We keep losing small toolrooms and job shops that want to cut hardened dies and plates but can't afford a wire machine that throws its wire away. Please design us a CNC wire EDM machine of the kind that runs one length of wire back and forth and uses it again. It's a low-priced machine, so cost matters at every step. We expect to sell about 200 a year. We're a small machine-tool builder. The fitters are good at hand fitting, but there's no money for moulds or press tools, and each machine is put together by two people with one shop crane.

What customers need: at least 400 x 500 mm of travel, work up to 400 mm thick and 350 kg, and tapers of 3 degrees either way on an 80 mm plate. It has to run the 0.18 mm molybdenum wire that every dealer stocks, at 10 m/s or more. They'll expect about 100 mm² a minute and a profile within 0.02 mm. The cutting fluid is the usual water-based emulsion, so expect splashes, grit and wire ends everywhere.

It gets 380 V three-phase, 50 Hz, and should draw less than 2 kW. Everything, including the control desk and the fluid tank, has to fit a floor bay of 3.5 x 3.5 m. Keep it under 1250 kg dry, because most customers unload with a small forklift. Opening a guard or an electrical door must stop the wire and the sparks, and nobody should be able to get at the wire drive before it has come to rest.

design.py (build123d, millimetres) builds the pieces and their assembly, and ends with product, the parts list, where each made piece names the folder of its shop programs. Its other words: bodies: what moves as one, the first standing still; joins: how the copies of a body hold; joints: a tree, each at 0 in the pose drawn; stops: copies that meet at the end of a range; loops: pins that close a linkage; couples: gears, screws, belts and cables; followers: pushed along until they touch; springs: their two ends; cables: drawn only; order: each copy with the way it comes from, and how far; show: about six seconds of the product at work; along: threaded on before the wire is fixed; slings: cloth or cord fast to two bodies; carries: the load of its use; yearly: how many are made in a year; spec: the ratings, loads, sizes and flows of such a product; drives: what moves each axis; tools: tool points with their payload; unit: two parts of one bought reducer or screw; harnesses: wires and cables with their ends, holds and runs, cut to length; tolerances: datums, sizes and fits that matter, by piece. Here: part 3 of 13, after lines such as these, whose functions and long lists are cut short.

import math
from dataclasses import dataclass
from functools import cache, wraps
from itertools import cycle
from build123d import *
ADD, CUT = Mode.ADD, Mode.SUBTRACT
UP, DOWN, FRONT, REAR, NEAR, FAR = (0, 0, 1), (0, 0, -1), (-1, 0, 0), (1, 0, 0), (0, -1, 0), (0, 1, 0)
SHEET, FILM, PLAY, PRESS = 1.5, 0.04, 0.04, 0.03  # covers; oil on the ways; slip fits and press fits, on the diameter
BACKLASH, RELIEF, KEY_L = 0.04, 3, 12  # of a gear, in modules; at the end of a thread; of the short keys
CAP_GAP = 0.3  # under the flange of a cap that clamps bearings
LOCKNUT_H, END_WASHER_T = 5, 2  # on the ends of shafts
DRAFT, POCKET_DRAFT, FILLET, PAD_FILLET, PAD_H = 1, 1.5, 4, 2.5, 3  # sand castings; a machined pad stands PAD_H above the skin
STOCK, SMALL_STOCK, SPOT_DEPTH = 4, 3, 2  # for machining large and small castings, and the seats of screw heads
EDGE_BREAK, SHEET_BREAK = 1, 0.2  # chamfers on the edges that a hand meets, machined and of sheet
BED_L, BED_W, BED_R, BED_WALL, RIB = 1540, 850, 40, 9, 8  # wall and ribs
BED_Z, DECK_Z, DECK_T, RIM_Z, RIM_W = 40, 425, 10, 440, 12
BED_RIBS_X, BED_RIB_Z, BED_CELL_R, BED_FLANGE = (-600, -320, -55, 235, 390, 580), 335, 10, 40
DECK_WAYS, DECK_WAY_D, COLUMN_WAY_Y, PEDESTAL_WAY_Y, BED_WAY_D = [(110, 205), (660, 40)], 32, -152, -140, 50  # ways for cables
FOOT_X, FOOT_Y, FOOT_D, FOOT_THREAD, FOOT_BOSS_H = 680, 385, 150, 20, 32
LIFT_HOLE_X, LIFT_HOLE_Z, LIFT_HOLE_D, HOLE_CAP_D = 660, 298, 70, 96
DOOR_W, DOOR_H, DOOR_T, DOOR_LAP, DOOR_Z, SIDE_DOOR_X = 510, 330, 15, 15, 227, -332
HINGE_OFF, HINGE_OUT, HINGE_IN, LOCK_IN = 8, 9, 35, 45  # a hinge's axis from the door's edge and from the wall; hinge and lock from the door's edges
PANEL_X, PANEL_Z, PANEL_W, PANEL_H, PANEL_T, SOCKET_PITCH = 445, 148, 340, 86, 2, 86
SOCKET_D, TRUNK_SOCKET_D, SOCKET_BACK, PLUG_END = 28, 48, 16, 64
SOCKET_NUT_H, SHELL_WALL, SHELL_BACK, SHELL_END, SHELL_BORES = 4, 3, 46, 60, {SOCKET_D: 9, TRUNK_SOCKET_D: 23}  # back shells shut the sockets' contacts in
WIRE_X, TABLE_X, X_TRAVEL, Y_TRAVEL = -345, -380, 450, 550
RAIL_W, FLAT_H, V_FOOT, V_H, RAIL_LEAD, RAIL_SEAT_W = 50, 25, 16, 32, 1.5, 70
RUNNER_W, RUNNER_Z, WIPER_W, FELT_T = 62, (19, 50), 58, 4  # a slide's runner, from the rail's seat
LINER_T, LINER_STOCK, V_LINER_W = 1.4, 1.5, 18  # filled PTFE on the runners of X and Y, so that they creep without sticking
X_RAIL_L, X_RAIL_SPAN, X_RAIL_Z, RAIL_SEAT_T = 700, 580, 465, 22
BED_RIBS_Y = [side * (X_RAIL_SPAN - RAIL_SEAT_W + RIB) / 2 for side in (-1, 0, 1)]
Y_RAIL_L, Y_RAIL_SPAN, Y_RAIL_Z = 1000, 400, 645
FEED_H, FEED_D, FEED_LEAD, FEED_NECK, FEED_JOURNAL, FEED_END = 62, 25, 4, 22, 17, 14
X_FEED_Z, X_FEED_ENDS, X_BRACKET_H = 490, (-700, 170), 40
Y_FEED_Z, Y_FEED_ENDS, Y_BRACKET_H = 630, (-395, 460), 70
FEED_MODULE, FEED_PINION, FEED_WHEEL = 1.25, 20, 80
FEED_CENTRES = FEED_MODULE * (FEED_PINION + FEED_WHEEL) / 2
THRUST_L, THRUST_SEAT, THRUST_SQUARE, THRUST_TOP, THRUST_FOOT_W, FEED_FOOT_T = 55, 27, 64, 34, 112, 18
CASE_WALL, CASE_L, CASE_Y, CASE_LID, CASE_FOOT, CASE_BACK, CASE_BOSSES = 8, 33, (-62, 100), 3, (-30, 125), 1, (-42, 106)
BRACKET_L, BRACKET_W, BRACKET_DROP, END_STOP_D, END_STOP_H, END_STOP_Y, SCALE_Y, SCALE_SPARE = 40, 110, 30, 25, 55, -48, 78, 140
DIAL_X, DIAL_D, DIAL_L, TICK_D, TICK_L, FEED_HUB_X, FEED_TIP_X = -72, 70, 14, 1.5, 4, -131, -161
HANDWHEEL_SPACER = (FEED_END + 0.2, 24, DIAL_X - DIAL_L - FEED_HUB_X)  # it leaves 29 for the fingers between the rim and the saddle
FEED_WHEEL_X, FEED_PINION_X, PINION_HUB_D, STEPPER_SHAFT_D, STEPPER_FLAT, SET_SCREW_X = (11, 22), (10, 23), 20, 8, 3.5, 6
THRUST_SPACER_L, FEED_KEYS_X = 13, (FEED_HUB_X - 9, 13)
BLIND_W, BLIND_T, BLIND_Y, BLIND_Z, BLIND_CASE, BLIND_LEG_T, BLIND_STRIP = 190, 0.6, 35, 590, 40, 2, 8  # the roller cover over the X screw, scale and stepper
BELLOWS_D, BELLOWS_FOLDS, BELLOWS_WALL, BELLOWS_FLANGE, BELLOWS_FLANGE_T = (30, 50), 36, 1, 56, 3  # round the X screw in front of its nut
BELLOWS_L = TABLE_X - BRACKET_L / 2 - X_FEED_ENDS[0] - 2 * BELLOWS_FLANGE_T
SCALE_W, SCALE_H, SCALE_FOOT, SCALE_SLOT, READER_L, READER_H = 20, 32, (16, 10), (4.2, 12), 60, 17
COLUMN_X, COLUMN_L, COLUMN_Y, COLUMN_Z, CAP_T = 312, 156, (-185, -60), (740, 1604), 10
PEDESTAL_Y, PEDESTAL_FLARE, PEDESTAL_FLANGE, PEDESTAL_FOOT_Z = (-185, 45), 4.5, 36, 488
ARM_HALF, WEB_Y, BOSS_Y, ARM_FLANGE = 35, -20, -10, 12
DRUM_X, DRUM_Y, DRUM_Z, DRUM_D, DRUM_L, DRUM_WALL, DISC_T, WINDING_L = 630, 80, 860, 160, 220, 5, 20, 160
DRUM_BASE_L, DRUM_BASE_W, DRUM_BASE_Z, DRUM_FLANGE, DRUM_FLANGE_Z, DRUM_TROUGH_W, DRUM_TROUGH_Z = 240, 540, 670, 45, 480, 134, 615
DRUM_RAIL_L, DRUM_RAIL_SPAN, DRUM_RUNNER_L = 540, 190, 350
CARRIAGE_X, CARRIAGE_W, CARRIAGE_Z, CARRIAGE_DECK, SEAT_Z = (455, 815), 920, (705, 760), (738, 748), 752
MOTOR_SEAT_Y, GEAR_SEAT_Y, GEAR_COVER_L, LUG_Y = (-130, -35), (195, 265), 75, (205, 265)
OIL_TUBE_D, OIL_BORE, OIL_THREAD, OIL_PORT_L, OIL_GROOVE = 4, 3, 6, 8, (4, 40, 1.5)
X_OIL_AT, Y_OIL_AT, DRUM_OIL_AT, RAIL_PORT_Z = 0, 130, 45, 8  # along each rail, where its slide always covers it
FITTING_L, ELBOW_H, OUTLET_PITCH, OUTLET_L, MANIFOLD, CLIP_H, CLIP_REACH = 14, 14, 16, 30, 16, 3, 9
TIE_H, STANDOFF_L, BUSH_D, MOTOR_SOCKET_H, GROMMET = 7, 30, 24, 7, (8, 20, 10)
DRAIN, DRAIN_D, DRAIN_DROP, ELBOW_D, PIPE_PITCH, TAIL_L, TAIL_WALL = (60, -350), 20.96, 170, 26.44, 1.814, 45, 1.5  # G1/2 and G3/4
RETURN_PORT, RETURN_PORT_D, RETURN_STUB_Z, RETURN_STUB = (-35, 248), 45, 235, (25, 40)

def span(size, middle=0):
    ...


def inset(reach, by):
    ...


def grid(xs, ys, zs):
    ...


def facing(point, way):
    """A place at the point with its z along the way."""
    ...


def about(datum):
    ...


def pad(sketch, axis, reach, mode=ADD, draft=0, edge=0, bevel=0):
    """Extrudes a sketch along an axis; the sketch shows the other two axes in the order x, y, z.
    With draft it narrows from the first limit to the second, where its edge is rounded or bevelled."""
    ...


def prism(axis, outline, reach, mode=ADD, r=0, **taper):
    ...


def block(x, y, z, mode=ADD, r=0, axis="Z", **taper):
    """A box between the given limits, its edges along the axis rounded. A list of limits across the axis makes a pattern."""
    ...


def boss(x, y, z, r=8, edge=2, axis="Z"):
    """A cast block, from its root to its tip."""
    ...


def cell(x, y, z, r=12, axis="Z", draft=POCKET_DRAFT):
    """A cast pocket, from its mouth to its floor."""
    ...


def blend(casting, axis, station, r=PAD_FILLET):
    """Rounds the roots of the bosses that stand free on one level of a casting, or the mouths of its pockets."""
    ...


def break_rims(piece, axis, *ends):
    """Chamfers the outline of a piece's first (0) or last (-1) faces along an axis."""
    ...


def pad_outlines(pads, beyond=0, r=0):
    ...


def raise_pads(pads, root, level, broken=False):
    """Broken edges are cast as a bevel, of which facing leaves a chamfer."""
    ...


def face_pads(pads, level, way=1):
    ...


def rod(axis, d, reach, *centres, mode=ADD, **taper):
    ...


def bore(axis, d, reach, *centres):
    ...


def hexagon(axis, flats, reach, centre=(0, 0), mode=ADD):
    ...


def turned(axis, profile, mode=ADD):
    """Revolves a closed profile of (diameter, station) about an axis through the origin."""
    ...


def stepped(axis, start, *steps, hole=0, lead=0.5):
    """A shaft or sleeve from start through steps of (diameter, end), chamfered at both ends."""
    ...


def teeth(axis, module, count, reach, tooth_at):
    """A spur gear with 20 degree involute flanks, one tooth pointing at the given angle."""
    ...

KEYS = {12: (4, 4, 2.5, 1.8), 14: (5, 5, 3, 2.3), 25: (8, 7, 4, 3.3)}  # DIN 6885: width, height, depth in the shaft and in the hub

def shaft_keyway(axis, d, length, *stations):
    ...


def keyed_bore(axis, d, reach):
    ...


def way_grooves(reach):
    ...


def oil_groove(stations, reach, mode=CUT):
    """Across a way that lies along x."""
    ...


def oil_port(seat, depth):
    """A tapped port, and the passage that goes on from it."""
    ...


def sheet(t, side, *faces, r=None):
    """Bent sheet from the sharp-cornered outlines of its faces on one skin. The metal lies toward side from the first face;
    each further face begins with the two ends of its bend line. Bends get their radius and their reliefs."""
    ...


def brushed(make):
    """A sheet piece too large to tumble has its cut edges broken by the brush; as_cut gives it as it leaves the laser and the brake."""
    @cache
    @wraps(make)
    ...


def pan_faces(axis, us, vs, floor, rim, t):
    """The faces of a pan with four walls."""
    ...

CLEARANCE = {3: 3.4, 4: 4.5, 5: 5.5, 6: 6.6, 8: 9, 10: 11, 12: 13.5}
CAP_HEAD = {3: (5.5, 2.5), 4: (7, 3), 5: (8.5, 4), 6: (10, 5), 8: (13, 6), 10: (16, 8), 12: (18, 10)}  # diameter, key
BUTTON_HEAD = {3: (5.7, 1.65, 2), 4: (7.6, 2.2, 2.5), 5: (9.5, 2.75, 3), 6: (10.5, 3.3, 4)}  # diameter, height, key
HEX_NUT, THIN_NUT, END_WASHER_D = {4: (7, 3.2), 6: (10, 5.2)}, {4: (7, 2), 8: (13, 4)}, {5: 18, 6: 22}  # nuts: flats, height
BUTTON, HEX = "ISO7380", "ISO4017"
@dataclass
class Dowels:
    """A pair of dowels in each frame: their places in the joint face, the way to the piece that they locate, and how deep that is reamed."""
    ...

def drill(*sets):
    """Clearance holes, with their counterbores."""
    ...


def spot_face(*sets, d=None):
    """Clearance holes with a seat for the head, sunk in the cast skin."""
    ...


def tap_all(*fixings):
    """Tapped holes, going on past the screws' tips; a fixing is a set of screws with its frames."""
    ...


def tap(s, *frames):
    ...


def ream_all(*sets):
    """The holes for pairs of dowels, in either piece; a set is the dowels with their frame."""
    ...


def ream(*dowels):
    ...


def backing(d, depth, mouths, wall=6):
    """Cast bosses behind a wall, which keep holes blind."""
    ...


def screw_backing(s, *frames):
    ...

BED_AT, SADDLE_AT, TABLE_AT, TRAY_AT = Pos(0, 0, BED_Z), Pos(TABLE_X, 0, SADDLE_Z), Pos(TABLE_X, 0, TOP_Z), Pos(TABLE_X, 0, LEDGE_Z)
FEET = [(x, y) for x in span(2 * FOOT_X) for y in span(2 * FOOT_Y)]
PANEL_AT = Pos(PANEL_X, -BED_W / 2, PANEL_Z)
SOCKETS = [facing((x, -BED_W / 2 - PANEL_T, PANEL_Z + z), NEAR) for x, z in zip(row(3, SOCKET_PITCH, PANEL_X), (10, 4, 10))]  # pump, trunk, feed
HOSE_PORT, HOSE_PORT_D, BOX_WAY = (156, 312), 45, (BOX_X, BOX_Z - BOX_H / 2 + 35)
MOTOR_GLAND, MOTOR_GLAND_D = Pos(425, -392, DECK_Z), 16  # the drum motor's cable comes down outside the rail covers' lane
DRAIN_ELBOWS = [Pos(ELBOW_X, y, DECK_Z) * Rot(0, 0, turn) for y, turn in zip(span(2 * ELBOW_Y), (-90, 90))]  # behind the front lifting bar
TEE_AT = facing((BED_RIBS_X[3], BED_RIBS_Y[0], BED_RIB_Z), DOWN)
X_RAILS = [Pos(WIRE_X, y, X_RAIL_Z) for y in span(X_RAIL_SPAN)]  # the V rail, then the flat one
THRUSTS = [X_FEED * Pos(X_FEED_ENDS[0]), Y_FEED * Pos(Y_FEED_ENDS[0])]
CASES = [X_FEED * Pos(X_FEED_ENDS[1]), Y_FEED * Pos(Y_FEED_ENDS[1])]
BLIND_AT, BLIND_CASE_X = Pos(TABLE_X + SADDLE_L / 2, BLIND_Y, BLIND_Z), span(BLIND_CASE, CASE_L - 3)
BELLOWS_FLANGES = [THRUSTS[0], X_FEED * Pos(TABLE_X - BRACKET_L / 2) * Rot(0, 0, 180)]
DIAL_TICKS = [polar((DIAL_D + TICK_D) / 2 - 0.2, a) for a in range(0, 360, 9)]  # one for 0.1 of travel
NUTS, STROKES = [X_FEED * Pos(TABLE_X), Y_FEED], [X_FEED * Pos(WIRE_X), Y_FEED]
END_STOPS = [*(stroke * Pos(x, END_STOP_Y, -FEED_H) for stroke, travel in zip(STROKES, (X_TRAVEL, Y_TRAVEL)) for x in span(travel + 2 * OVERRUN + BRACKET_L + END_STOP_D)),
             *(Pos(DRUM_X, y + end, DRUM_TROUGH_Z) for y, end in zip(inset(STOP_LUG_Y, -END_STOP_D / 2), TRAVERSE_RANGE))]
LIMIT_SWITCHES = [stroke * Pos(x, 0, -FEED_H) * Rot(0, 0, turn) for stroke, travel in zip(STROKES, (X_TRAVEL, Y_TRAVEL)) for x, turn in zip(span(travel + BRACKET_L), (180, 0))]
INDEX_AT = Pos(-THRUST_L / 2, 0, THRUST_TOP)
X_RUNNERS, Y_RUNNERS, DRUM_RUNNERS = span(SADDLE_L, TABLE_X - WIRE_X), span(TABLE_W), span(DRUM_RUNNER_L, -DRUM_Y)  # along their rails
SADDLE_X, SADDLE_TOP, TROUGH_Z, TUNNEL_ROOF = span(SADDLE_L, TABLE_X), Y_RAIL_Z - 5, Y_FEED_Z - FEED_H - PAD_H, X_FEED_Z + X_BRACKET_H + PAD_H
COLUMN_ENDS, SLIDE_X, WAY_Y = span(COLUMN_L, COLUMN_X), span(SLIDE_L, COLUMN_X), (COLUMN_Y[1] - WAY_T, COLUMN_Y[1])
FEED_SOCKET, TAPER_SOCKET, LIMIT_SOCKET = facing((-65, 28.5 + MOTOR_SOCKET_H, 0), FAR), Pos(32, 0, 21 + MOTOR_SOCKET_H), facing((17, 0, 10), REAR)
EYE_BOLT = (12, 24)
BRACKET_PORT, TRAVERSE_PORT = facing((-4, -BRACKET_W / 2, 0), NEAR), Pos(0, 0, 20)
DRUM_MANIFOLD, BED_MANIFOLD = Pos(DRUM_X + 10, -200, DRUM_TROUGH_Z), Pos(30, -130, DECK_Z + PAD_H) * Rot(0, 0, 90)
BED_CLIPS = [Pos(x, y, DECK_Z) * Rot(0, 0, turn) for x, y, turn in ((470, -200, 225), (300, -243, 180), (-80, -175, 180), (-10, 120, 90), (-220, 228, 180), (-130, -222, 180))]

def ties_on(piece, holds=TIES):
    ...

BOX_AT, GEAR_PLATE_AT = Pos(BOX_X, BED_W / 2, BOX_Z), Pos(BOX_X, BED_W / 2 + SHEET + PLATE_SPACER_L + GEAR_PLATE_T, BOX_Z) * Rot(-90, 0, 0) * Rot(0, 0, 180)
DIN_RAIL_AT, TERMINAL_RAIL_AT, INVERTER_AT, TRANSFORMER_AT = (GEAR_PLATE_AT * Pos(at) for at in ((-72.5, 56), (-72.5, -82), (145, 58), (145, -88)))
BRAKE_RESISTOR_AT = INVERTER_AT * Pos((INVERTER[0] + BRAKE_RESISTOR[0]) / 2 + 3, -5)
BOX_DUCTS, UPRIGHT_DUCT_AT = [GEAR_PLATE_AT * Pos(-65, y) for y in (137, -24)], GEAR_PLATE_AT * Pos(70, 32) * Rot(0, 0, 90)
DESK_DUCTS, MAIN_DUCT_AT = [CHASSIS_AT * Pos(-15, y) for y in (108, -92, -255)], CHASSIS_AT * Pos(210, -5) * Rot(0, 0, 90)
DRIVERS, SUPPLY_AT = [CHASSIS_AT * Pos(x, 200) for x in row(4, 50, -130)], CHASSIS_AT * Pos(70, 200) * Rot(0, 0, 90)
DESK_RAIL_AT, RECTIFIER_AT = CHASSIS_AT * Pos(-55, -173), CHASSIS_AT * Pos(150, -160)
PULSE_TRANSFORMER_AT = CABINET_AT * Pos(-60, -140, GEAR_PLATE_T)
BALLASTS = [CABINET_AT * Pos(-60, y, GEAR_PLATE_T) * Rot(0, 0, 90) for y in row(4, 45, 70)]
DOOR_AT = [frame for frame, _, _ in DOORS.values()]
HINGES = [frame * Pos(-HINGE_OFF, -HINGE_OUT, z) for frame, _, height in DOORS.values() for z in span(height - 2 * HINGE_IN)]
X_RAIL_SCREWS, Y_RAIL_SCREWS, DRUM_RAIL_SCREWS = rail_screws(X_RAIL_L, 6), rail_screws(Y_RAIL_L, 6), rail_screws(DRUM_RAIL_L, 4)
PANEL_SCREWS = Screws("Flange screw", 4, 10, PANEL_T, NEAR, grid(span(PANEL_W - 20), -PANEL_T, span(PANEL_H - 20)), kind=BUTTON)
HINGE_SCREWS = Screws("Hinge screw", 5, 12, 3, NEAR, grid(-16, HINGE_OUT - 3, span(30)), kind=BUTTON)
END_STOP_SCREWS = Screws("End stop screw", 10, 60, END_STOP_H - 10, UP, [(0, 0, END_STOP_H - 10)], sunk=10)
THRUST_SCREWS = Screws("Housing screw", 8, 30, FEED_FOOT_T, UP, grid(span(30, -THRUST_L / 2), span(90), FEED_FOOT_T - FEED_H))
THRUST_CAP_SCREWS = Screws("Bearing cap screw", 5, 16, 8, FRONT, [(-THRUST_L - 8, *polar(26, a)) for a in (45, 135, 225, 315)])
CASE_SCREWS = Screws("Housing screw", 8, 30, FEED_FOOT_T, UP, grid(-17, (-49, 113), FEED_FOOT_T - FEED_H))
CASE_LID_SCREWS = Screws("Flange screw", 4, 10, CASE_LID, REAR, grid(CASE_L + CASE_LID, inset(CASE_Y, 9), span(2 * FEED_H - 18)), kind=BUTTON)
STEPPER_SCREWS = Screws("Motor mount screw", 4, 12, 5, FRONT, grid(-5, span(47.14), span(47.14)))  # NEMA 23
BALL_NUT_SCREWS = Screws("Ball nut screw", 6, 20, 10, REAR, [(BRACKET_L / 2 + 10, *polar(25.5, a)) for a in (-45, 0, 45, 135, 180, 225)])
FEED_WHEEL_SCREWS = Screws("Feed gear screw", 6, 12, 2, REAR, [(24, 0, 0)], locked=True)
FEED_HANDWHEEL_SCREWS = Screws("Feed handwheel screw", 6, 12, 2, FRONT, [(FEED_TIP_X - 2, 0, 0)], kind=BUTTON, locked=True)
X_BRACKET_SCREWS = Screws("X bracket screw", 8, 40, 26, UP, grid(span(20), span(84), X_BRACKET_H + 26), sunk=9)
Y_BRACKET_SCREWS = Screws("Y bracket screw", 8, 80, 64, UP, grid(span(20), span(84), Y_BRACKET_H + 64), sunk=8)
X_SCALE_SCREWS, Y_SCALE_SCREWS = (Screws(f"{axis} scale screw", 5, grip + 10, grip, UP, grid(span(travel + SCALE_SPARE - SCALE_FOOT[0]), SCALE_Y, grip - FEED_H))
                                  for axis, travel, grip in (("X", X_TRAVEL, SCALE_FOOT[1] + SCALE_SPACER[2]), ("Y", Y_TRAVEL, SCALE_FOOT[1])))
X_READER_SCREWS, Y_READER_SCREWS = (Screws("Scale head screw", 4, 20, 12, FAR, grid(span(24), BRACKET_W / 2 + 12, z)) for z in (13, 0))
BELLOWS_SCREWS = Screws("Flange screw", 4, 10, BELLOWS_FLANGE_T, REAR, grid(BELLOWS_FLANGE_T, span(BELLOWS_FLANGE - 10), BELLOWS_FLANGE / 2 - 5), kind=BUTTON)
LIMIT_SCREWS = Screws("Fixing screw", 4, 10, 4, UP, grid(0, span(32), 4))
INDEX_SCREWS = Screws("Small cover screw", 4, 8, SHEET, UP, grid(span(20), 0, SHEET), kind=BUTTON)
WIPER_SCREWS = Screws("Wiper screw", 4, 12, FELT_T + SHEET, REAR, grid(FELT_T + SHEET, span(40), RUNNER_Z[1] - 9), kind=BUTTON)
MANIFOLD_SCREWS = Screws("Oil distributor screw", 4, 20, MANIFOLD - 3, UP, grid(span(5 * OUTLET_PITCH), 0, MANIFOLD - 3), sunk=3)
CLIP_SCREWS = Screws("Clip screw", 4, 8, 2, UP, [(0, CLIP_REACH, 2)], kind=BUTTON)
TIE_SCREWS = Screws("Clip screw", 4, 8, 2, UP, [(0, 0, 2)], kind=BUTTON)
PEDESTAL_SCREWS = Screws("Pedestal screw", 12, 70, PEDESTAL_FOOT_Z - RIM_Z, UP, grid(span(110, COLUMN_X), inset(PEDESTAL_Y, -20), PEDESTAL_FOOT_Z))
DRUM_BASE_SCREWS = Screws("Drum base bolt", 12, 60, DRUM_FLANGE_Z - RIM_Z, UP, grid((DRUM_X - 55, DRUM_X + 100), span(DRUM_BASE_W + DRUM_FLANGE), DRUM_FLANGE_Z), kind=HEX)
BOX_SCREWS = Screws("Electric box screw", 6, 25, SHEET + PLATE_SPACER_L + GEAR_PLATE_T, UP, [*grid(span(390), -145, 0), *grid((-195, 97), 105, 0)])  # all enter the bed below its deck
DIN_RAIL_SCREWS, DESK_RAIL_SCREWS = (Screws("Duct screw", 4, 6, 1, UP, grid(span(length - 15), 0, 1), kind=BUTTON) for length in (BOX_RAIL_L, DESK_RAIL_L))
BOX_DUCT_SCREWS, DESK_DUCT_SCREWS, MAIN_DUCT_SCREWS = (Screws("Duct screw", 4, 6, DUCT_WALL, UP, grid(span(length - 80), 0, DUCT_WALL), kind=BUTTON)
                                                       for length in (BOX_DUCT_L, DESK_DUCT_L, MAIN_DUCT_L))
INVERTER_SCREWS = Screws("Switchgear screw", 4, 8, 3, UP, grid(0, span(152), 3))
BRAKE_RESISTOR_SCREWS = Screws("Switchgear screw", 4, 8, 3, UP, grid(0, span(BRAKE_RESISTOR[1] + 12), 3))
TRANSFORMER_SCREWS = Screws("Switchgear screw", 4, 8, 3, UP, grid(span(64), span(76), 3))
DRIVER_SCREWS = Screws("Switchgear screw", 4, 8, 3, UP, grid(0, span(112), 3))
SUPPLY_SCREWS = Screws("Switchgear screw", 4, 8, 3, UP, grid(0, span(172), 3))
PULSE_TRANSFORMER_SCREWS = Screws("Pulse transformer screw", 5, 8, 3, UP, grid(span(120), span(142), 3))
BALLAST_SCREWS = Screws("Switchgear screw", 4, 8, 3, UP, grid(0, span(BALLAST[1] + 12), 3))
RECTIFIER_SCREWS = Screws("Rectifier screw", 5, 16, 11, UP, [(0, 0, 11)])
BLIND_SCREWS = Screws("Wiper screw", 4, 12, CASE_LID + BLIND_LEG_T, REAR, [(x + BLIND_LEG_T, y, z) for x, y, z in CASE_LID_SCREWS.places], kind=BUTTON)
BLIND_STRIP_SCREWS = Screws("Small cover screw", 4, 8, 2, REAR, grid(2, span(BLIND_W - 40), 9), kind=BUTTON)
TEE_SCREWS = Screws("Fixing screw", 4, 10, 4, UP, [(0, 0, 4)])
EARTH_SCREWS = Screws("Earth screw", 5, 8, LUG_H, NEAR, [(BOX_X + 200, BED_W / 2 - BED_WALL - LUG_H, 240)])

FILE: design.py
SWITCHGEAR_FIXINGS = [(DIN_RAIL_SCREWS, DIN_RAIL_AT, TERMINAL_RAIL_AT), (INVERTER_SCREWS, INVERTER_AT), (BRAKE_RESISTOR_SCREWS, BRAKE_RESISTOR_AT),
                      (TRANSFORMER_SCREWS, TRANSFORMER_AT), (BOX_DUCT_SCREWS, *BOX_DUCTS, UPRIGHT_DUCT_AT)]
CHASSIS_FIXINGS = [(DRIVER_SCREWS, *DRIVERS), (SUPPLY_SCREWS, SUPPLY_AT), (DESK_RAIL_SCREWS, DESK_RAIL_AT), (RECTIFIER_SCREWS, RECTIFIER_AT),
                   (DESK_DUCT_SCREWS, *DESK_DUCTS), (MAIN_DUCT_SCREWS, MAIN_DUCT_AT)]
FLOOR_FIXINGS = [(PULSE_TRANSFORMER_SCREWS, PULSE_TRANSFORMER_AT), (BALLAST_SCREWS, *BALLASTS)]

# Dowels
THRUST_DOWELS = Dowels("Thrust housing dowel", 6, 28, 22, UP, grid(-THRUST_L / 2, span(90), -FEED_H), THRUSTS)
CASE_DOWELS = Dowels("Gear case dowel", 6, 28, 22, UP, grid(-17, (-34, 98), -FEED_H), CASES)
BRACKET_DOWELS = Dowels("Bracket dowel", 6, 18, 12, UP, grid(0, span(56), 0), [at * Pos(0, 0, height) for at, height in zip(NUTS, (X_BRACKET_H, Y_BRACKET_H))])
PEDESTAL_DOWELS = Dowels("Pedestal dowel", 8, 24, 52, UP, [(COLUMN_X + x, y, RIM_Z) for x, y in zip(span(150), inset(PEDESTAL_Y, -20))])
COLUMN_DOWELS = Dowels("Column dowel", 8, 24, 16, UP, grid(span(90, COLUMN_X), -116, COLUMN_Z[0]))
LOWER_ARM_DOWELS = Dowels("Lower arm dowel", 8, 35, 26, FAR, grid(span(86, COLUMN_X), COLUMN_Y[1], 902))
UPPER_ARM_DOWELS = Dowels("Upper arm dowel", 8, 28, 18, FAR, grid(span(80, COLUMN_X), -ARM_HALF, 1188))
MOTOR_SEAT_DOWELS, GEAR_SEAT_DOWELS = (Dowels(f"{name} support dowel", 6, 22, 15, DOWN, [(x, y, SEAT_Z) for x, y in zip(span(68, DRUM_X), inset(reach, 11))])
                                       for name, reach in (("Motor", MOTOR_SEAT_Y), ("Gear", GEAR_SEAT_Y)))


# ---------------------------------------------------------------- standard parts

@cache
def make_screw(kind, d, length):
    with BuildPart() as screw:
        stepped("Z", -length, (d, 1), lead=0.1 * d)
        if kind == BUTTON:
            across, height, key = BUTTON_HEAD[d]
            turned("Z", [(0, 0), (across, 0), (across, 0.15 * height), (0.88 * across, 0.45 * height), (0.45 * across, height), (0, height)])
            hexagon("Z", key, (0.4 * height, height), mode=CUT)
        elif kind == HEX:
            hexagon("Z", CAP_HEAD[d][0], (0, {8: 5.3, 12: 7.5}[d]))
        else:
            across, key = CAP_HEAD[d]
            rod("Z", across, (0, d))
            hexagon("Z", key, (0.45 * d, d), mode=CUT)
    return screw.part


@cache
def make_set_screw(d, length):
    with BuildPart() as screw:
        stepped("Z", -length, (d, 0), lead=0.1 * d)
        hexagon("Z", d / 2, (-d / 2, 0), mode=CUT)
    return screw.part


@cache
def make_nut(d, flats, height):
    with BuildPart() as nut:
        hexagon("Z", flats, (0, height))
        bore("Z", d, (0, height))
    return nut.part


@cache
def make_ring(inside, outside, width):
    """Washers, spacers and the rings of bearings."""
    with BuildPart() as ring:
        stepped("Z", 0, (outside, width), hole=inside, lead=0)
    return ring.part


def make_end_washer(d):
    return make_ring(CLEARANCE[d], END_WASHER_D[d], END_WASHER_T)


BEARINGS = {"625": (5, 8.5, 16, 5), "6001": (12, 17.1, 28, 8), "6203": (17, 24.4, 40, 12), "7203": (17, 26, 40, 12), "6204": (20, 28.6, 47, 14)}


def make_inner_ring(number):
    inside, race, _, width = BEARINGS[number]
    return make_ring(inside, race, width)


def make_outer_ring(number):
    _, race, outside, width = BEARINGS[number]
    return make_ring(race + 0.1, outside, width)


@cache
def make_locknut(d, outside):
    with BuildPart() as nut:
        stepped("Z", 0, (outside, LOCKNUT_H), hole=d)
        with PolarLocations(outside / 2, 4):
            Box(4, 4, 12, mode=CUT)
    return nut.part


@cache
def make_key(d, length):
    with BuildPart() as key:
        with BuildSketch():
            SlotOverall(length, KEYS[d][0])
        extrude(amount=KEYS[d][1])
    return key.part


def handwheel(axis, way, d, hub, rise, rim):
    """Hub, dished web and round rim, rising along the axis (way 1) or against it (way -1)."""
    web = [(30, 0.45 * hub), (d - rim, rise - 3), (d - rim, rise + 3), (30, 0.45 * hub + 9)]
    stepped(axis, 0, (32, way * hub), lead=2)
    turned(axis, [(across, way * s) for across, s in web])
    with Locations(Rot(0, 90 * (axis == "X"), 0) * Pos(0, 0, way * rise)):
        Torus((d - rim) / 2, rim / 2)


# ---------------------------------------------------------------- bed

def feed_pads(ends, middle, travel):
    """The pads under a feed drive, in its frame: for the thrust housing, the gear case, the scale, and each end stop with its switch."""
    return [((ends[0] - THRUST_L + 1, ends[0] + 4), span(THRUST_FOOT_W + 6)), ((ends[1] + CASE_FOOT[0] - 3, ends[1] + CASE_L + 3), (CASE_Y[0] - 3, CASE_FOOT[1] + 3)),
            (span(travel + SCALE_SPARE + 6, middle), span(26, SCALE_Y)), *((span(52, x), (END_STOP_Y - 18, 26)) for x in span(travel + BRACKET_L + 20, middle))]


def feed_fixings(k):
    """The screws that go into the floor under a feed drive, with their frames."""
    pair = slice(2 * k, 2 * k + 2)
    return [(THRUST_SCREWS, THRUSTS[k]), (CASE_SCREWS, CASES[k]), (END_STOP_SCREWS, *END_STOPS[pair]), ((X_SCALE_SCREWS, Y_SCALE_SCREWS)[k], STROKES[k]), (LIMIT_SCREWS, *LIMIT_SWITCHES[pair])]


def feed_backing(k, clips, ties, eyes=()):
    """Thickens the floor under the housings and end stops of a feed drive, and under tube clips, tie mounts and eye bolts."""
    heights = (-FEED_H - 8, -FEED_H - 22)
    with BuildPart() as bosses:
        with Locations(THRUSTS[k]):
            block((-THRUST_L, 0), [span(28, y) for _, y, _ in THRUST_DOWELS.places], heights, r=10, draft=15, bevel=2)
        with Locations(CASES[k]):
            block((CASE_FOOT[0], -3), [span(44, y) for y in CASE_BOSSES], heights, r=10, draft=15, bevel=2)
        for fixing in (*feed_fixings(k)[2:4], (CLIP_SCREWS, *clips), (TIE_SCREWS, *ties)):
            screw_backing(*fixing)
        if eyes:
            backing(*EYE_BOLT, eyes)
    add(bosses.part)


def rail_seats(rails, length):
    """The V rail lies against the edge that is left standing on its outer side."""
    with BuildPart() as cut:
        for rail, edge in zip(rails, (RAIL_W / 2, RAIL_SEAT_W / 2 + 2)):
            with Locations(rail):
                block(span(length + 20), (-edge, RAIL_SEAT_W / 2 + 2), (0, STOCK))
    add(cut.part, mode=CUT)


MANIFOLD_PAD = [(span(6 * OUTLET_PITCH), span(MANIFOLD + 6))]
X_FEED_PADS, Y_FEED_PADS = feed_pads(X_FEED_ENDS, WIRE_X, X_TRAVEL), feed_pads(Y_FEED_ENDS, 0, Y_TRAVEL)
BED_PADS = [(inset(COLUMN_ENDS, -11), inset(PEDESTAL_Y, -PEDESTAL_FLANGE - 3)), *((span(DRUM_BASE_L + 12, DRUM_X - 8), span(80, y)) for y in span(DRUM_BASE_W + 20)),
            *((span(50, x), span(50, y)) for x, y in DECK_WAYS)]


def between(ribs, rib=RIB - 1):
    """The cells between ribs, at the ribs' thin edge."""
    return [inset(bay, rib / 2) for bay in zip(ribs, ribs[1:])]


def bed_cells():
    """Their small corners keep the crossings of the ribs thin; the four outermost follow the wall."""
    (front, back), (near, far) = (inset(span(size), BED_WALL - RIB / 2 + 2) for size in (BED_L, BED_W))
    with BuildSketch() as cells:
        add(pad_outlines([(x, y) for x in between((front, *BED_RIBS_X, back)) for y in between((near, *BED_RIBS_Y, far))]))
        corners = cells.vertices().sort_by_distance((0, 0, 0))
        fillet(corners[-4:], BED_R - BED_WALL - 2)
        fillet([cells.vertices().sort_by_distance(corner)[0] for corner in corners[:-4]], BED_CELL_R)
    return cells.sketch


@cache
def bed_casting():
    """Its walls are moulded between cores, and stand upright."""
    x, y, under, sole = span(BED_L), span(BED_W), DECK_Z - DECK_T, BED_Z - STOCK
    room = inset(x, BED_WALL), inset(y, BED_WALL)
    with BuildPart() as bed:
        block(x, y, (sole, RIM_Z), r=BED_R)
        fillet(bed.edges().group_by(Axis.Z)[-1], 5)
        cell(inset(x, RIM_W), inset(y, RIM_W), (RIM_Z, DECK_Z), r=BED_R - RIM_W)  # drip tray
        blend(bed, "Z", RIM_Z)
        boss(span(X_RAIL_L + 10, WIRE_X), [span(RAIL_SEAT_W, at) for at in span(X_RAIL_SPAN)], (DECK_Z, X_RAIL_Z + STOCK))
        raise_pads(BED_PADS, DECK_Z, RIM_Z, broken=True)
        raise_pads(X_FEED_PADS[1:], DECK_Z, DECK_Z + PAD_H)
        with Locations(BED_MANIFOLD):
            raise_pads(MANIFOLD_PAD, -PAD_H, 0)
        blend(bed, "Z", DECK_Z)
        raise_pads(X_FEED_PADS[:1], DECK_Z, DECK_Z + PAD_H)
        # The room inside, the cells between the ribs, and the hollows under the rails
        block(*room, (BED_Z + DECK_T, BED_RIB_Z), CUT, r=BED_R - BED_WALL)
        fillet(bed.edges().filter_by_position(Axis.Z, BED_Z + 1, BED_Z + DECK_T + 1), FILLET)
        block(inset(x, BED_FLANGE), inset(y, BED_FLANGE), (sole, BED_Z + DECK_T), CUT, r=BED_R)
        pad(bed_cells(), "Z", (BED_RIB_Z, under), CUT, draft=DRAFT, bevel=FILLET)
        front, back = span(X_RAIL_L, WIRE_X)
        block([inset(bay, 7) for bay in between((front - 3, *BED_RIBS_X[:3], back + 3))], [span(44, at) for at in span(X_RAIL_SPAN + 4)], (under, X_RAIL_Z - RAIL_SEAT_T), CUT,
              r=12, draft=POCKET_DRAFT, bevel=FILLET)
        rod("Z", 70, (sole, BED_Z + FOOT_BOSS_H), *FEET, draft=DRAFT, bevel=2)
        feed_backing(0, BED_CLIPS, [at for at in ties_on("Bed") if at.position.Z > BED_RIB_Z])
        rod("Z", 44, (under, under - 8), DRAIN, draft=15, bevel=2)
        with Locations(*DOOR_AT[:2]):
            block((DOOR_LAP, DOOR_W - DOOR_LAP), (0, BED_WALL), span(DOOR_H - 2 * DOOR_LAP - 120), CUT, r=20, axis="Y")
        block(span(PANEL_W - 60, PANEL_X), (y[0], y[0] + BED_WALL), span(PANEL_H - 20, PANEL_Z), CUT, r=10, axis="Y")
    return bed.part


BED_PORTS = [(HOSE_PORT_D, HOSE_PORT), (RETURN_PORT_D, RETURN_PORT)]  # for the coolant's hoses

def make_bed():
    y, under = span(BED_W), DECK_Z - DECK_T
    with BuildPart() as holes:
        rod("Z", FOOT_THREAD, (BED_Z, BED_Z + FOOT_BOSS_H), *FEET)
        rod("Y", LIFT_HOLE_D, y, *((at, LIFT_HOLE_Z) for at in span(2 * LIFT_HOLE_X)))  # for the lifting bars
        for d, at in BED_PORTS:
            rod("Y", d, (y[0], y[0] + BED_WALL), at)
            rod("Y", d + 2 * EDGE_BREAK, (y[0], y[0] + EDGE_BREAK), at, draft=45)
        rod("Y", BED_WAY_D, (y[1] - BED_WALL, y[1]), BOX_WAY)  # for the cables to the electric box
        rod("Z", BED_WAY_D, (under, RIM_Z), (COLUMN_X, PEDESTAL_WAY_Y))  # for those up the column
        rod("Z", DECK_WAY_D, (under, RIM_Z), *DECK_WAYS)
        rod("Z", DRAIN_D, (BED_RIB_Z, DECK_Z), DRAIN)  # G1/2 port
        rod("Z", ELBOW_D, (under, DECK_Z), *(tuple(at.position)[:2] for at in DRAIN_ELBOWS))  # G3/4 ports
        rod("Z", MOTOR_GLAND_D, (under, DECK_Z), tuple(MOTOR_GLAND.position)[:2])  # M16 x 1.5
    with BuildPart() as bed, about(BED_AT):
        add(bed_casting())
        face_pads([(span(BED_L), y)], BED_Z, -1)
        face_pads(BED_PADS, RIM_Z)
        face_pads(X_FEED_PADS, DECK_Z + PAD_H)
        with Locations(BED_MANIFOLD):
            face_pads(MANIFOLD_PAD, 0)
        rail_seats(X_RAILS, X_RAIL_L)
        add(holes.part, mode=CUT)
        tap_all(*feed_fixings(0), (X_RAIL_SCREWS, *X_RAILS), (PEDESTAL_SCREWS,), (DRUM_BASE_SCREWS,), (HINGE_SCREWS, *HINGES[:4]), (PANEL_SCREWS, PANEL_AT), (BOX_SCREWS, GEAR_PLATE_AT),
                (MANIFOLD_SCREWS, BED_MANIFOLD), (CLIP_SCREWS, *BED_CLIPS), (TIE_SCREWS, *ties_on("Bed")), (TEE_SCREWS, TEE_AT), (EARTH_SCREWS,))
        ream_all((THRUST_DOWELS, THRUSTS[0]), (CASE_DOWELS, CASES[0]), (PEDESTAL_DOWELS, Pos()))
    return bed.part


@cache
def make_levelling_foot():
    with BuildPart() as foot:
        turned("Z", [(0, 0), (FOOT_D, 0), (FOOT_D, 22), (FOOT_D - 16, 28), (FOOT_THREAD, 28), (FOOT_THREAD, 95), (0, 95)])
        hexagon("Z", 30, (28, BED_Z))
    return foot.part


@cache
def make_hole_cap():
    with BuildPart() as cap:
        spigot = LIFT_HOLE_D + 3 * PRESS
        turned("Z", [(0, 5), (HOLE_CAP_D - 12, 5), (HOLE_CAP_D, 2), (HOLE_CAP_D, 0), (spigot, 0), (spigot, -7), (spigot - 2, -8), (64, -8), (64, 2), (0, 2)])
    return cap.part


@brushed
def make_connector_plate():
    with BuildPart() as plate:
        block(span(PANEL_W), (-PANEL_T, 0), span(PANEL_H), r=3, axis="Y")
        for at, d in zip(SOCKETS, (SOCKET_D, TRUNK_SOCKET_D, SOCKET_D)):
            with about(PANEL_AT), Locations(at):
                bore("Z", d + 0.2, (-PANEL_T, 0))
        drill(PANEL_SCREWS)
    return plate.part


@cache
def make_socket():
    with BuildPart() as socket:
        stepped("Z", -SOCKET_BACK, (SOCKET_D, 0), (SOCKET_D + 8, 3), (SOCKET_D, 14))
    return socket.part


def make_trunk_socket():
    with BuildPart() as socket:
        stepped("Z", -SOCKET_BACK, (TRUNK_SOCKET_D, 14))
        block(span(72), span(72), (0, 3), r=6)
    return socket.part


@cache
def make_back_shell(d):
    mouth, cable = -PANEL_T - SOCKET_NUT_H, SHELL_BORES[d]
    with BuildPart() as shell:
        stepped("Z", mouth, (d + 2 * SHELL_WALL, -SHELL_BACK), (cable + 10, -SHELL_END), lead=1)
        hexagon("Z", cable + 13, inset((-SHELL_END, -SHELL_BACK), 3))
        bore("Z", d, (SHELL_WALL - SHELL_BACK, mouth))
        bore("Z", cable, (-SHELL_END, mouth))
    return shell.part


@cache
def make_plug(d):
    with BuildPart() as plug:
        turned("Z", [(0, 14), (d, 14), (d, 4), (d + 7, 4), (d + 7, 20), (d + 1, 22), (d + 1, 45), (d / 2 + 8, 52), (d / 2 + 8, PLUG_END), (0, PLUG_END)])
    return plug.part


def door(width, height):
    sheet(SHEET, FAR, *pan_faces("Y", (0, width), span(height), -DOOR_T, 0, SHEET))
    bore("Y", 19.2, (-DOOR_T, 0), (width - LOCK_IN, 0))


@brushed
def make_bed_door():
    with BuildPart() as panel:
        door(DOOR_W, DOOR_H)
    return panel.part


@cache
def make_hinge_leaf():
    """The fixed half, with the outer knuckles and the pin."""
    with BuildPart() as leaf:
        block((-24, -7), (HINGE_OUT - 3, HINGE_OUT), span(50))
        for reach in ((-25, -10.1), (10.1, 25)):
            rod("Z", 10, reach)
            block((-7, 2), (2, HINGE_OUT), reach)
        rod("Z", 5, span(50))
        drill(HINGE_SCREWS)
    return leaf.part


@cache
def make_hinge_knuckle():
    with BuildPart() as knuckle:
        rod("Z", 10, span(20))
        block((0, HINGE_OFF), (-3, 3), span(20))
        bore("Z", 5.1, span(20))
    return knuckle.part


@cache
def make_lock_barrel(plate=None):
    with BuildPart() as barrel:
        stepped("Y", -4, (30, 0), (19, 13))
        if plate:
            block(span(plate[0]), (-3, 0), span(plate[1]), r=4, axis="Y")
        bore("Y", 10.1, (-4, 13))
    return barrel.part


@cache
def make_lock_knob(wall, keyed=False):
    with BuildPart() as knob:
        stepped("Y", -9, (20, -4.1), (10, DOOR_T + wall + 0.2), (6, DOOR_T + wall + 3.2))
        block(span(6), (-24, -8), span(36), r=2.5, axis="Y")
        if keyed:  # the doors over live parts open with a key only
            rod("Y", 16, (-25, -8))
            block(span(1.6), (-25, -12), span(8), CUT)
    return knob.part


@cache
def make_lock_cam():
    with BuildPart() as cam:
        block((-9, LOCK_IN - 5), (0, 3), span(18), r=6, axis="Y")
        bore("Y", 6, (0, 3))
    return cam.part


# ---------------------------------------------------------------- ways and feed drives

def rail(section, length, screws, oil_at, side, lead):
    """Oil enters at one side and wells up in a groove across the top. Where the wipers run off the rail, its ends have a lead-in."""
    top = max(z for _, z in section)
    with BuildPart() as bar:
        prism("X", section, span(length))
        if lead:
            chamfer([edge for edge in bar.edges().filter_by(Plane.YZ) if edge.center().Z > V_FOOT], lead)
        drill(screws)
        oil_groove([oil_at], (top - OIL_GROOVE[2], top))
        oil_port(facing((oil_at, side[1] * RAIL_W / 2, RAIL_PORT_Z), side), RAIL_W / 2 + 2)
        bore("Z", OIL_BORE - 0.5, (RAIL_PORT_Z, top), (oil_at, 0))
    return bar.part


def v_section(stock=0):
    half, ridge = RAIL_W / 2 + stock, RAIL_W / 2 - (V_H - V_FOOT) + 1.5 * stock
    return [(-half, -stock), (half, -stock), (half, V_FOOT + stock / 2), (ridge, V_H), (-ridge, V_H), (-half, V_FOOT + stock / 2)]


def v_rail(length, screws, oil_at, lead=RAIL_LEAD):
    return rail(v_section(), length, screws, oil_at, FAR, lead)


def flat_rail(length, screws, oil_at, lead=RAIL_LEAD):
    half = RAIL_W / 2
    return rail([(-half, 0), (half, 0), (half, FLAT_H), (-half, FLAT_H)], length, screws, oil_at, NEAR, lead)


def make_x_v_rail():
    return v_rail(X_RAIL_L, X_RAIL_SCREWS, X_OIL_AT)


def make_x_flat_rail():
    return flat_rail(X_RAIL_L, X_RAIL_SCREWS, X_OIL_AT)


def make_y_v_rail():
    return v_rail(Y_RAIL_L, Y_RAIL_SCREWS, Y_OIL_AT)


def make_y_flat_rail():
    return flat_rail(Y_RAIL_L, Y_RAIL_SCREWS, Y_OIL_AT)


def make_drum_v_rail():
    return v_rail(DRUM_RAIL_L, DRUM_RAIL_SCREWS, DRUM_OIL_AT, lead=0)


def make_drum_flat_rail():
    return flat_rail(DRUM_RAIL_L, DRUM_RAIL_SCREWS, DRUM_OIL_AT, lead=0)


def liner(runner, width, t=LINER_T):
    """Its sliding face is z = 0. The wide one has slots that spread the oil."""
    length = span(runner[1] - runner[0])
    with BuildPart() as strip:
        block(length, span(width), (LINER_T - t, LINER_T), r=2)
        if width > OIL_GROOVE[1]:
            oil_groove(way_grooves(length), (LINER_T - t, LINER_T))
    return strip.part


@cache
def make_x_v_liner():
    return liner(X_RUNNERS, V_LINER_W)


def make_x_flat_liner():
    return liner(X_RUNNERS, RAIL_W)


@cache
def make_y_v_liner():
    return liner(Y_RUNNERS, V_LINER_W)


def make_y_flat_liner():
    return liner(Y_RUNNERS, RAIL_W)


def wiper(vee, reach, gap):
    """A felt or its plate, on the end of a runner, standing so far off the rail."""
    with BuildPart() as plate:
        block(reach, span(WIPER_W), (RUNNER_Z[0] if vee else FLAT_H + gap, RUNNER_Z[1]), r=1.5, axis="X")
        if vee:
            prism("X", [(y, z + gap) for y, z in v_section()], reach, CUT)
        drill(WIPER_SCREWS)
    return plate.part


@cache
def make_v_wiper():
    return wiper(True, (0, FELT_T), 0)


@cache
def make_flat_wiper():
    return wiper(False, (0, FELT_T), 0)


@cache
def make_v_wiper_plate():
    return wiper(True, (FELT_T, FELT_T + SHEET), 1.5)


@cache
def make_flat_wiper_plate():
    return wiper(False, (FELT_T, FELT_T + SHEET), 1.5)


@cache
def make_limit_switch():
    """Senses the underside of the nut bracket."""
    with BuildPart() as switch:
        block(span(18), span(42), (0, LIMIT_SCREWS.grip), r=3)
        block(span(18), span(18), (0, FEED_H - BRACKET_DROP - 2), r=2)
        rod("X", 8, (9, LIMIT_SOCKET.position.X), (0, LIMIT_SOCKET.position.Z))  # M8 connector
        drill(LIMIT_SCREWS)
    return switch.part


@cache
def make_end_stop():
    with BuildPart() as stop:
        stepped("Z", 0, (END_STOP_D, END_STOP_H))
        drill(END_STOP_SCREWS)
    return stop.part


def make_ball_screw(ends, by_hand=False):
    """Its origin lies in the inner face of the thrust housing. Only X has a handwheel; Y lies under its covers, and is jogged to its scale."""
    length = ends[1] - ends[0]
    start = (FEED_TIP_X + 0.5, (FEED_END, DIAL_X)) if by_hand else (DIAL_X,)
    with BuildPart() as screw:
        stepped("X", *start, (FEED_JOURNAL, -THRUST_SEAT), (FEED_NECK, 5), (FEED_D, length - 20), (FEED_NECK, length - 6), (FEED_JOURNAL, length + 5.5), (FEED_END, length + 21.5))
        shaft_keyway("X", FEED_END, KEY_L, length + FEED_KEYS_X[1])
        tap(FEED_WHEEL_SCREWS, Pos(length))
        if by_hand:
            shaft_keyway("X", FEED_END, KEY_L, FEED_KEYS_X[0])
            tap(FEED_HANDWHEEL_SCREWS)
    return screw.part


@cache
def make_ball_nut():
    face = BRACKET_L / 2
    with BuildPart() as nut:
        stepped("X", face - 32, (40 - PLAY, face), (62, face + 10), hole=FEED_D + 0.1)  # ball nut 25
        block((face, face + 10), span(70), [(24, 32), (-32, -24)], CUT, axis="X")
        drill(BALL_NUT_SCREWS)
        bore("Y", OIL_BORE, (-20, 0), (BRACKET_PORT.position.X, 0))
    return nut.part


@cache
def nut_bracket_casting(height):
    stock = SMALL_STOCK + 0.5
    half, top, bottom, ends = BRACKET_W / 2 + stock, height + stock, -BRACKET_DROP - stock, span(BRACKET_L + 2 * SMALL_STOCK)
    with BuildPart() as bracket:
        prism("X", [(-half, top), (-half, bottom + 16), (16 - half, bottom), (half - 16, bottom), (half, bottom + 16), (half, top)], ends, r=3, draft=DRAFT)
        bore("X", 40 - 2 * STOCK, ends)
    return bracket.part


def nut_bracket(height, *fixings):
    with BuildPart() as bracket:
        add(nut_bracket_casting(height))
        block(span(BRACKET_L), span(BRACKET_W), (-BRACKET_DROP, height), Mode.INTERSECT)
        bore("X", 40, span(BRACKET_L))  # nut housing 25
        oil_port(BRACKET_PORT, BRACKET_W / 2)
        tap_all((BALL_NUT_SCREWS,), *fixings)
        ream_all((BRACKET_DOWELS, Pos(0, 0, height)))
    return bracket.part


def make_x_nut_bracket():
    return nut_bracket(X_BRACKET_H, (X_READER_SCREWS,), (X_BRACKET_SCREWS,), (BELLOWS_SCREWS, NUTS[0].inverse() * BELLOWS_FLANGES[1]))


def make_y_nut_bracket():
    return nut_bracket(Y_BRACKET_H, (Y_READER_SCREWS,), (Y_BRACKET_SCREWS,))


@cache
def thrust_housing_casting():
    ends, foot = (-THRUST_L - SMALL_STOCK, SMALL_STOCK), FEED_FOOT_T + SPOT_DEPTH + 1 - FEED_H
    side = [(THRUST_FOOT_W / 2 + 1, -FEED_H - STOCK), (THRUST_FOOT_W / 2 + 1, foot), (THRUST_SQUARE / 2, foot), (THRUST_SQUARE / 2, THRUST_TOP + STOCK)]
    with BuildPart() as housing:
        prism("X", [*side, *((-y, z) for y, z in reversed(side))], ends, r=3, draft=DRAFT)
        bore("X", 33 - 2 * SMALL_STOCK, ends)
    return housing.part


@cache
def make_thrust_housing():
    with BuildPart() as housing:
        add(thrust_housing_casting())
        block((-THRUST_L, 0), span(2 * THRUST_FOOT_W), (-FEED_H, THRUST_TOP), Mode.INTERSECT)
        chamfer(housing.edges().filter_by(Plane.XY).group_by(Axis.Z)[-1].group_by(Axis.X)[1], EDGE_BREAK)
        break_rims(housing, Axis.X, 0, -1)
        bore("X", 40, (-THRUST_L, -THRUST_SEAT))  # housing seat for a pair of 7203
        bore("X", 33, (-THRUST_SEAT, 0))
        spot_face(THRUST_SCREWS)
        tap(THRUST_CAP_SCREWS)
        tap(BELLOWS_SCREWS)
        tap(INDEX_SCREWS, INDEX_AT)
        ream(THRUST_DOWELS)
    return housing.part


@cache
def make_dial_index():
    tip = DIAL_X + 0.5 - INDEX_AT.position.X
    with BuildPart() as index:
        prism("Z", [(18, -8), (18, 8), (tip + 16, 8), (tip, 0.5), (tip, -0.5), (tip + 16, -8)], (0, SHEET))
        drill(INDEX_SCREWS)
    return index.part


@cache
def make_thrust_cap():
    with BuildPart() as cap:
        stepped("X", -THRUST_L - 8, (THRUST_SQUARE - 1, -THRUST_L - CAP_GAP))  # the flange stands clear, so that the spigot clamps the bearings
        stepped("X", -THRUST_L - 1, (40 - PLAY, -THRUST_SEAT - 24))
        bore("X", 33, (-THRUST_L, -THRUST_SEAT))
        bore("X", 24.5, (-THRUST_L - 8, -THRUST_L))
        drill(THRUST_CAP_SCREWS)
    return cap.part


def make_thrust_spacer():
    return make_ring(FEED_JOURNAL + 0.1, 24, THRUST_SPACER_L)


@cache
def make_feed_dial():
    with BuildPart() as dial:
        stepped("X", -DIAL_L, (DIAL_D, 0), hole=FEED_END)
        bore("X", TICK_D, (-TICK_L, 0), *DIAL_TICKS)
    return dial.part


def make_handwheel_spacer():
    return make_ring(*HANDWHEEL_SPACER)


@cache
def make_feed_handwheel():
    with BuildPart() as wheel:
        handwheel("X", -1, 125, FEED_HUB_X - FEED_TIP_X, 29, 16)
        keyed_bore("X", FEED_END, (FEED_TIP_X - FEED_HUB_X, 0))
    return wheel.part


@cache
def gear_case_casting():
    sole, rim = -FEED_H - STOCK, CASE_L + SMALL_STOCK
    with BuildPart() as case:
        boss((CASE_BACK, rim), CASE_Y, (sole, FEED_H), edge=0, axis="X")
        boss((CASE_BACK, -SMALL_STOCK), span(59, FEED_CENTRES), span(59), r=5, edge=0, axis="X")
        rod("X", 54, (CASE_BACK, -8), draft=DRAFT, edge=2)
        boss((CASE_BACK, CASE_FOOT[0]), (CASE_Y[0], CASE_FOOT[1]), (sole, FEED_FOOT_T + SPOT_DEPTH + 0.5 - FEED_H), r=3, axis="X")
        cell((rim, CASE_WALL), inset(CASE_Y, 7), span(2 * FEED_H - 14), r=30, axis="X")
    return case.part


@cache
def make_gear_case():
    with BuildPart() as case:
        add(gear_case_casting())
        block((CASE_FOOT[0], CASE_L), (CASE_Y[0], CASE_FOOT[1]), span(2 * FEED_H), Mode.INTERSECT)
        block((-SMALL_STOCK, 0), span(60, FEED_CENTRES), span(60), CUT)
        bore("X", 40, (-8, CASE_WALL))  # housing seat 6203, floating
        bore("X", 38.2, (0, CASE_WALL), (FEED_CENTRES, 0))  # NEMA 23 mount
        spot_face(CASE_SCREWS)
        tap(CASE_LID_SCREWS)
        tap(STEPPER_SCREWS, Pos(0, FEED_CENTRES, 0))
        ream(CASE_DOWELS)
    return case.part


@cache
def make_gear_case_lid():
    with BuildPart() as lid, about(Pos(CASE_L)):
        block((CASE_L, CASE_L + CASE_LID), inset(CASE_Y, 1), span(2 * FEED_H - 2), r=7, axis="X")
        drill(CASE_LID_SCREWS)
    return lid.part


@cache
def make_feed_gear():
    with BuildPart() as gear:
        teeth("X", FEED_MODULE, FEED_WHEEL, FEED_WHEEL_X, 0)
        rod("X", 23, (6, FEED_WHEEL_X[0]))
        keyed_bore("X", FEED_END, (6, FEED_WHEEL_X[1]))
    return gear.part


@cache
def make_feed_pinion():
    with BuildPart() as gear:
        teeth("X", FEED_MODULE, FEED_PINION, FEED_PINION_X, 180 + 180 / FEED_PINION)
        rod("X", PINION_HUB_D, (2, FEED_PINION_X[0]))
        bore("X", STEPPER_SHAFT_D, (2, FEED_PINION_X[1]))
        bore("Z", 4, (0, PINION_HUB_D / 2), (SET_SCREW_X, 0))  # set screw onto the shaft's flat
    return gear.part


def motor_socket(mouth):  # JST XH 4
    with Locations(mouth):
        block(span(14), span(7.4), (-MOTOR_SOCKET_H, 0))
        block(span(12.4), span(5.8), (-5.1, 0), CUT)


@cache
def make_feed_stepper():
    with BuildPart() as motor:
        block((-76, 0), span(57), span(57), r=4, axis="X")
        block((-76, -5), [span(20, at) for at in span(57)], [span(20, at) for at in span(57)], CUT, r=4, axis="X")
        rod("X", 38.1, (0, 1.6))
        bore("X", 8.1, (-60, 1.6))
        motor_socket(FEED_SOCKET)
        drill(STEPPER_SCREWS)
    return motor.part


@cache
def make_feed_stepper_shaft():
    with BuildPart() as shaft:
        stepped("X", -59.9, (8, 21))
        block((2, 21), span(8), (STEPPER_FLAT, STEPPER_SHAFT_D / 2), CUT)
    return shaft.part


def make_roller_cover_case():
    """It stands on two legs behind the X gear case, in whose frame it lies."""
    lid, band = CASE_L + CASE_LID, BLIND_Z - X_FEED_Z
    with BuildPart() as case:
        block(BLIND_CASE_X, span(BLIND_W + 8, BLIND_Y), (band + 6 - BLIND_CASE, band + 6), r=4, axis="Y")
        block((lid, lid + BLIND_LEG_T), [span(16, y) for y in inset(CASE_Y, 9)], (2 - FEED_H, band), r=3, axis="X")
        drill(BLIND_SCREWS)
    return case.part


def make_roller_cover_band():
    with BuildPart() as band:
        block((BLIND_STRIP, X_FEED_ENDS[1] + BLIND_CASE_X[0] - SADDLE_X[1]), span(BLIND_W), span(BLIND_T))
    return band.part


def make_roller_cover_strip():
    with BuildPart() as strip:
        prism("Y", [(0, -2), (BLIND_STRIP, -2), (BLIND_STRIP, 2), (2, 2), (2, 16), (0, 16)], span(BLIND_W))
        drill(BLIND_STRIP_SCREWS)
    return strip.part


def make_screw_bellows():
    inside, outside = BELLOWS_D
    folds = [((inside, outside - 2 * BELLOWS_WALL)[k % 2], BELLOWS_L * k / (2 * BELLOWS_FOLDS)) for k in range(2 * BELLOWS_FOLDS + 1)]
    with BuildPart() as bellows:
        turned("X", [*folds, *((d + 2 * BELLOWS_WALL, x) for d, x in reversed(folds))])
    return bellows.part


@cache
def make_bellows_flange():
    with BuildPart() as flange:
        block((0, BELLOWS_FLANGE_T), span(BELLOWS_FLANGE), span(BELLOWS_FLANGE), r=4, axis="X")
        bore("X", BELLOWS_D[0] - 2, (0, BELLOWS_FLANGE_T))
        drill(BELLOWS_SCREWS)
    return flange.part


def scale_body(length, screws, sole):
    """The housing, with a slotted foot at each end."""
    foot_l, foot_h = SCALE_FOOT
    with BuildSketch() as slots, Locations(*((x, y) for x, y, _ in screws.places)):
        SlotOverall(8.5, CLEARANCE[screws.d])
    block(span(length), span(SCALE_W, SCALE_Y), (sole, sole + foot_h))
    block(span(length - 2 * foot_l), span(SCALE_W, SCALE_Y), (sole, sole + SCALE_H))
    pad(slots.sketch, "Z", (sole, sole + foot_h), CUT)
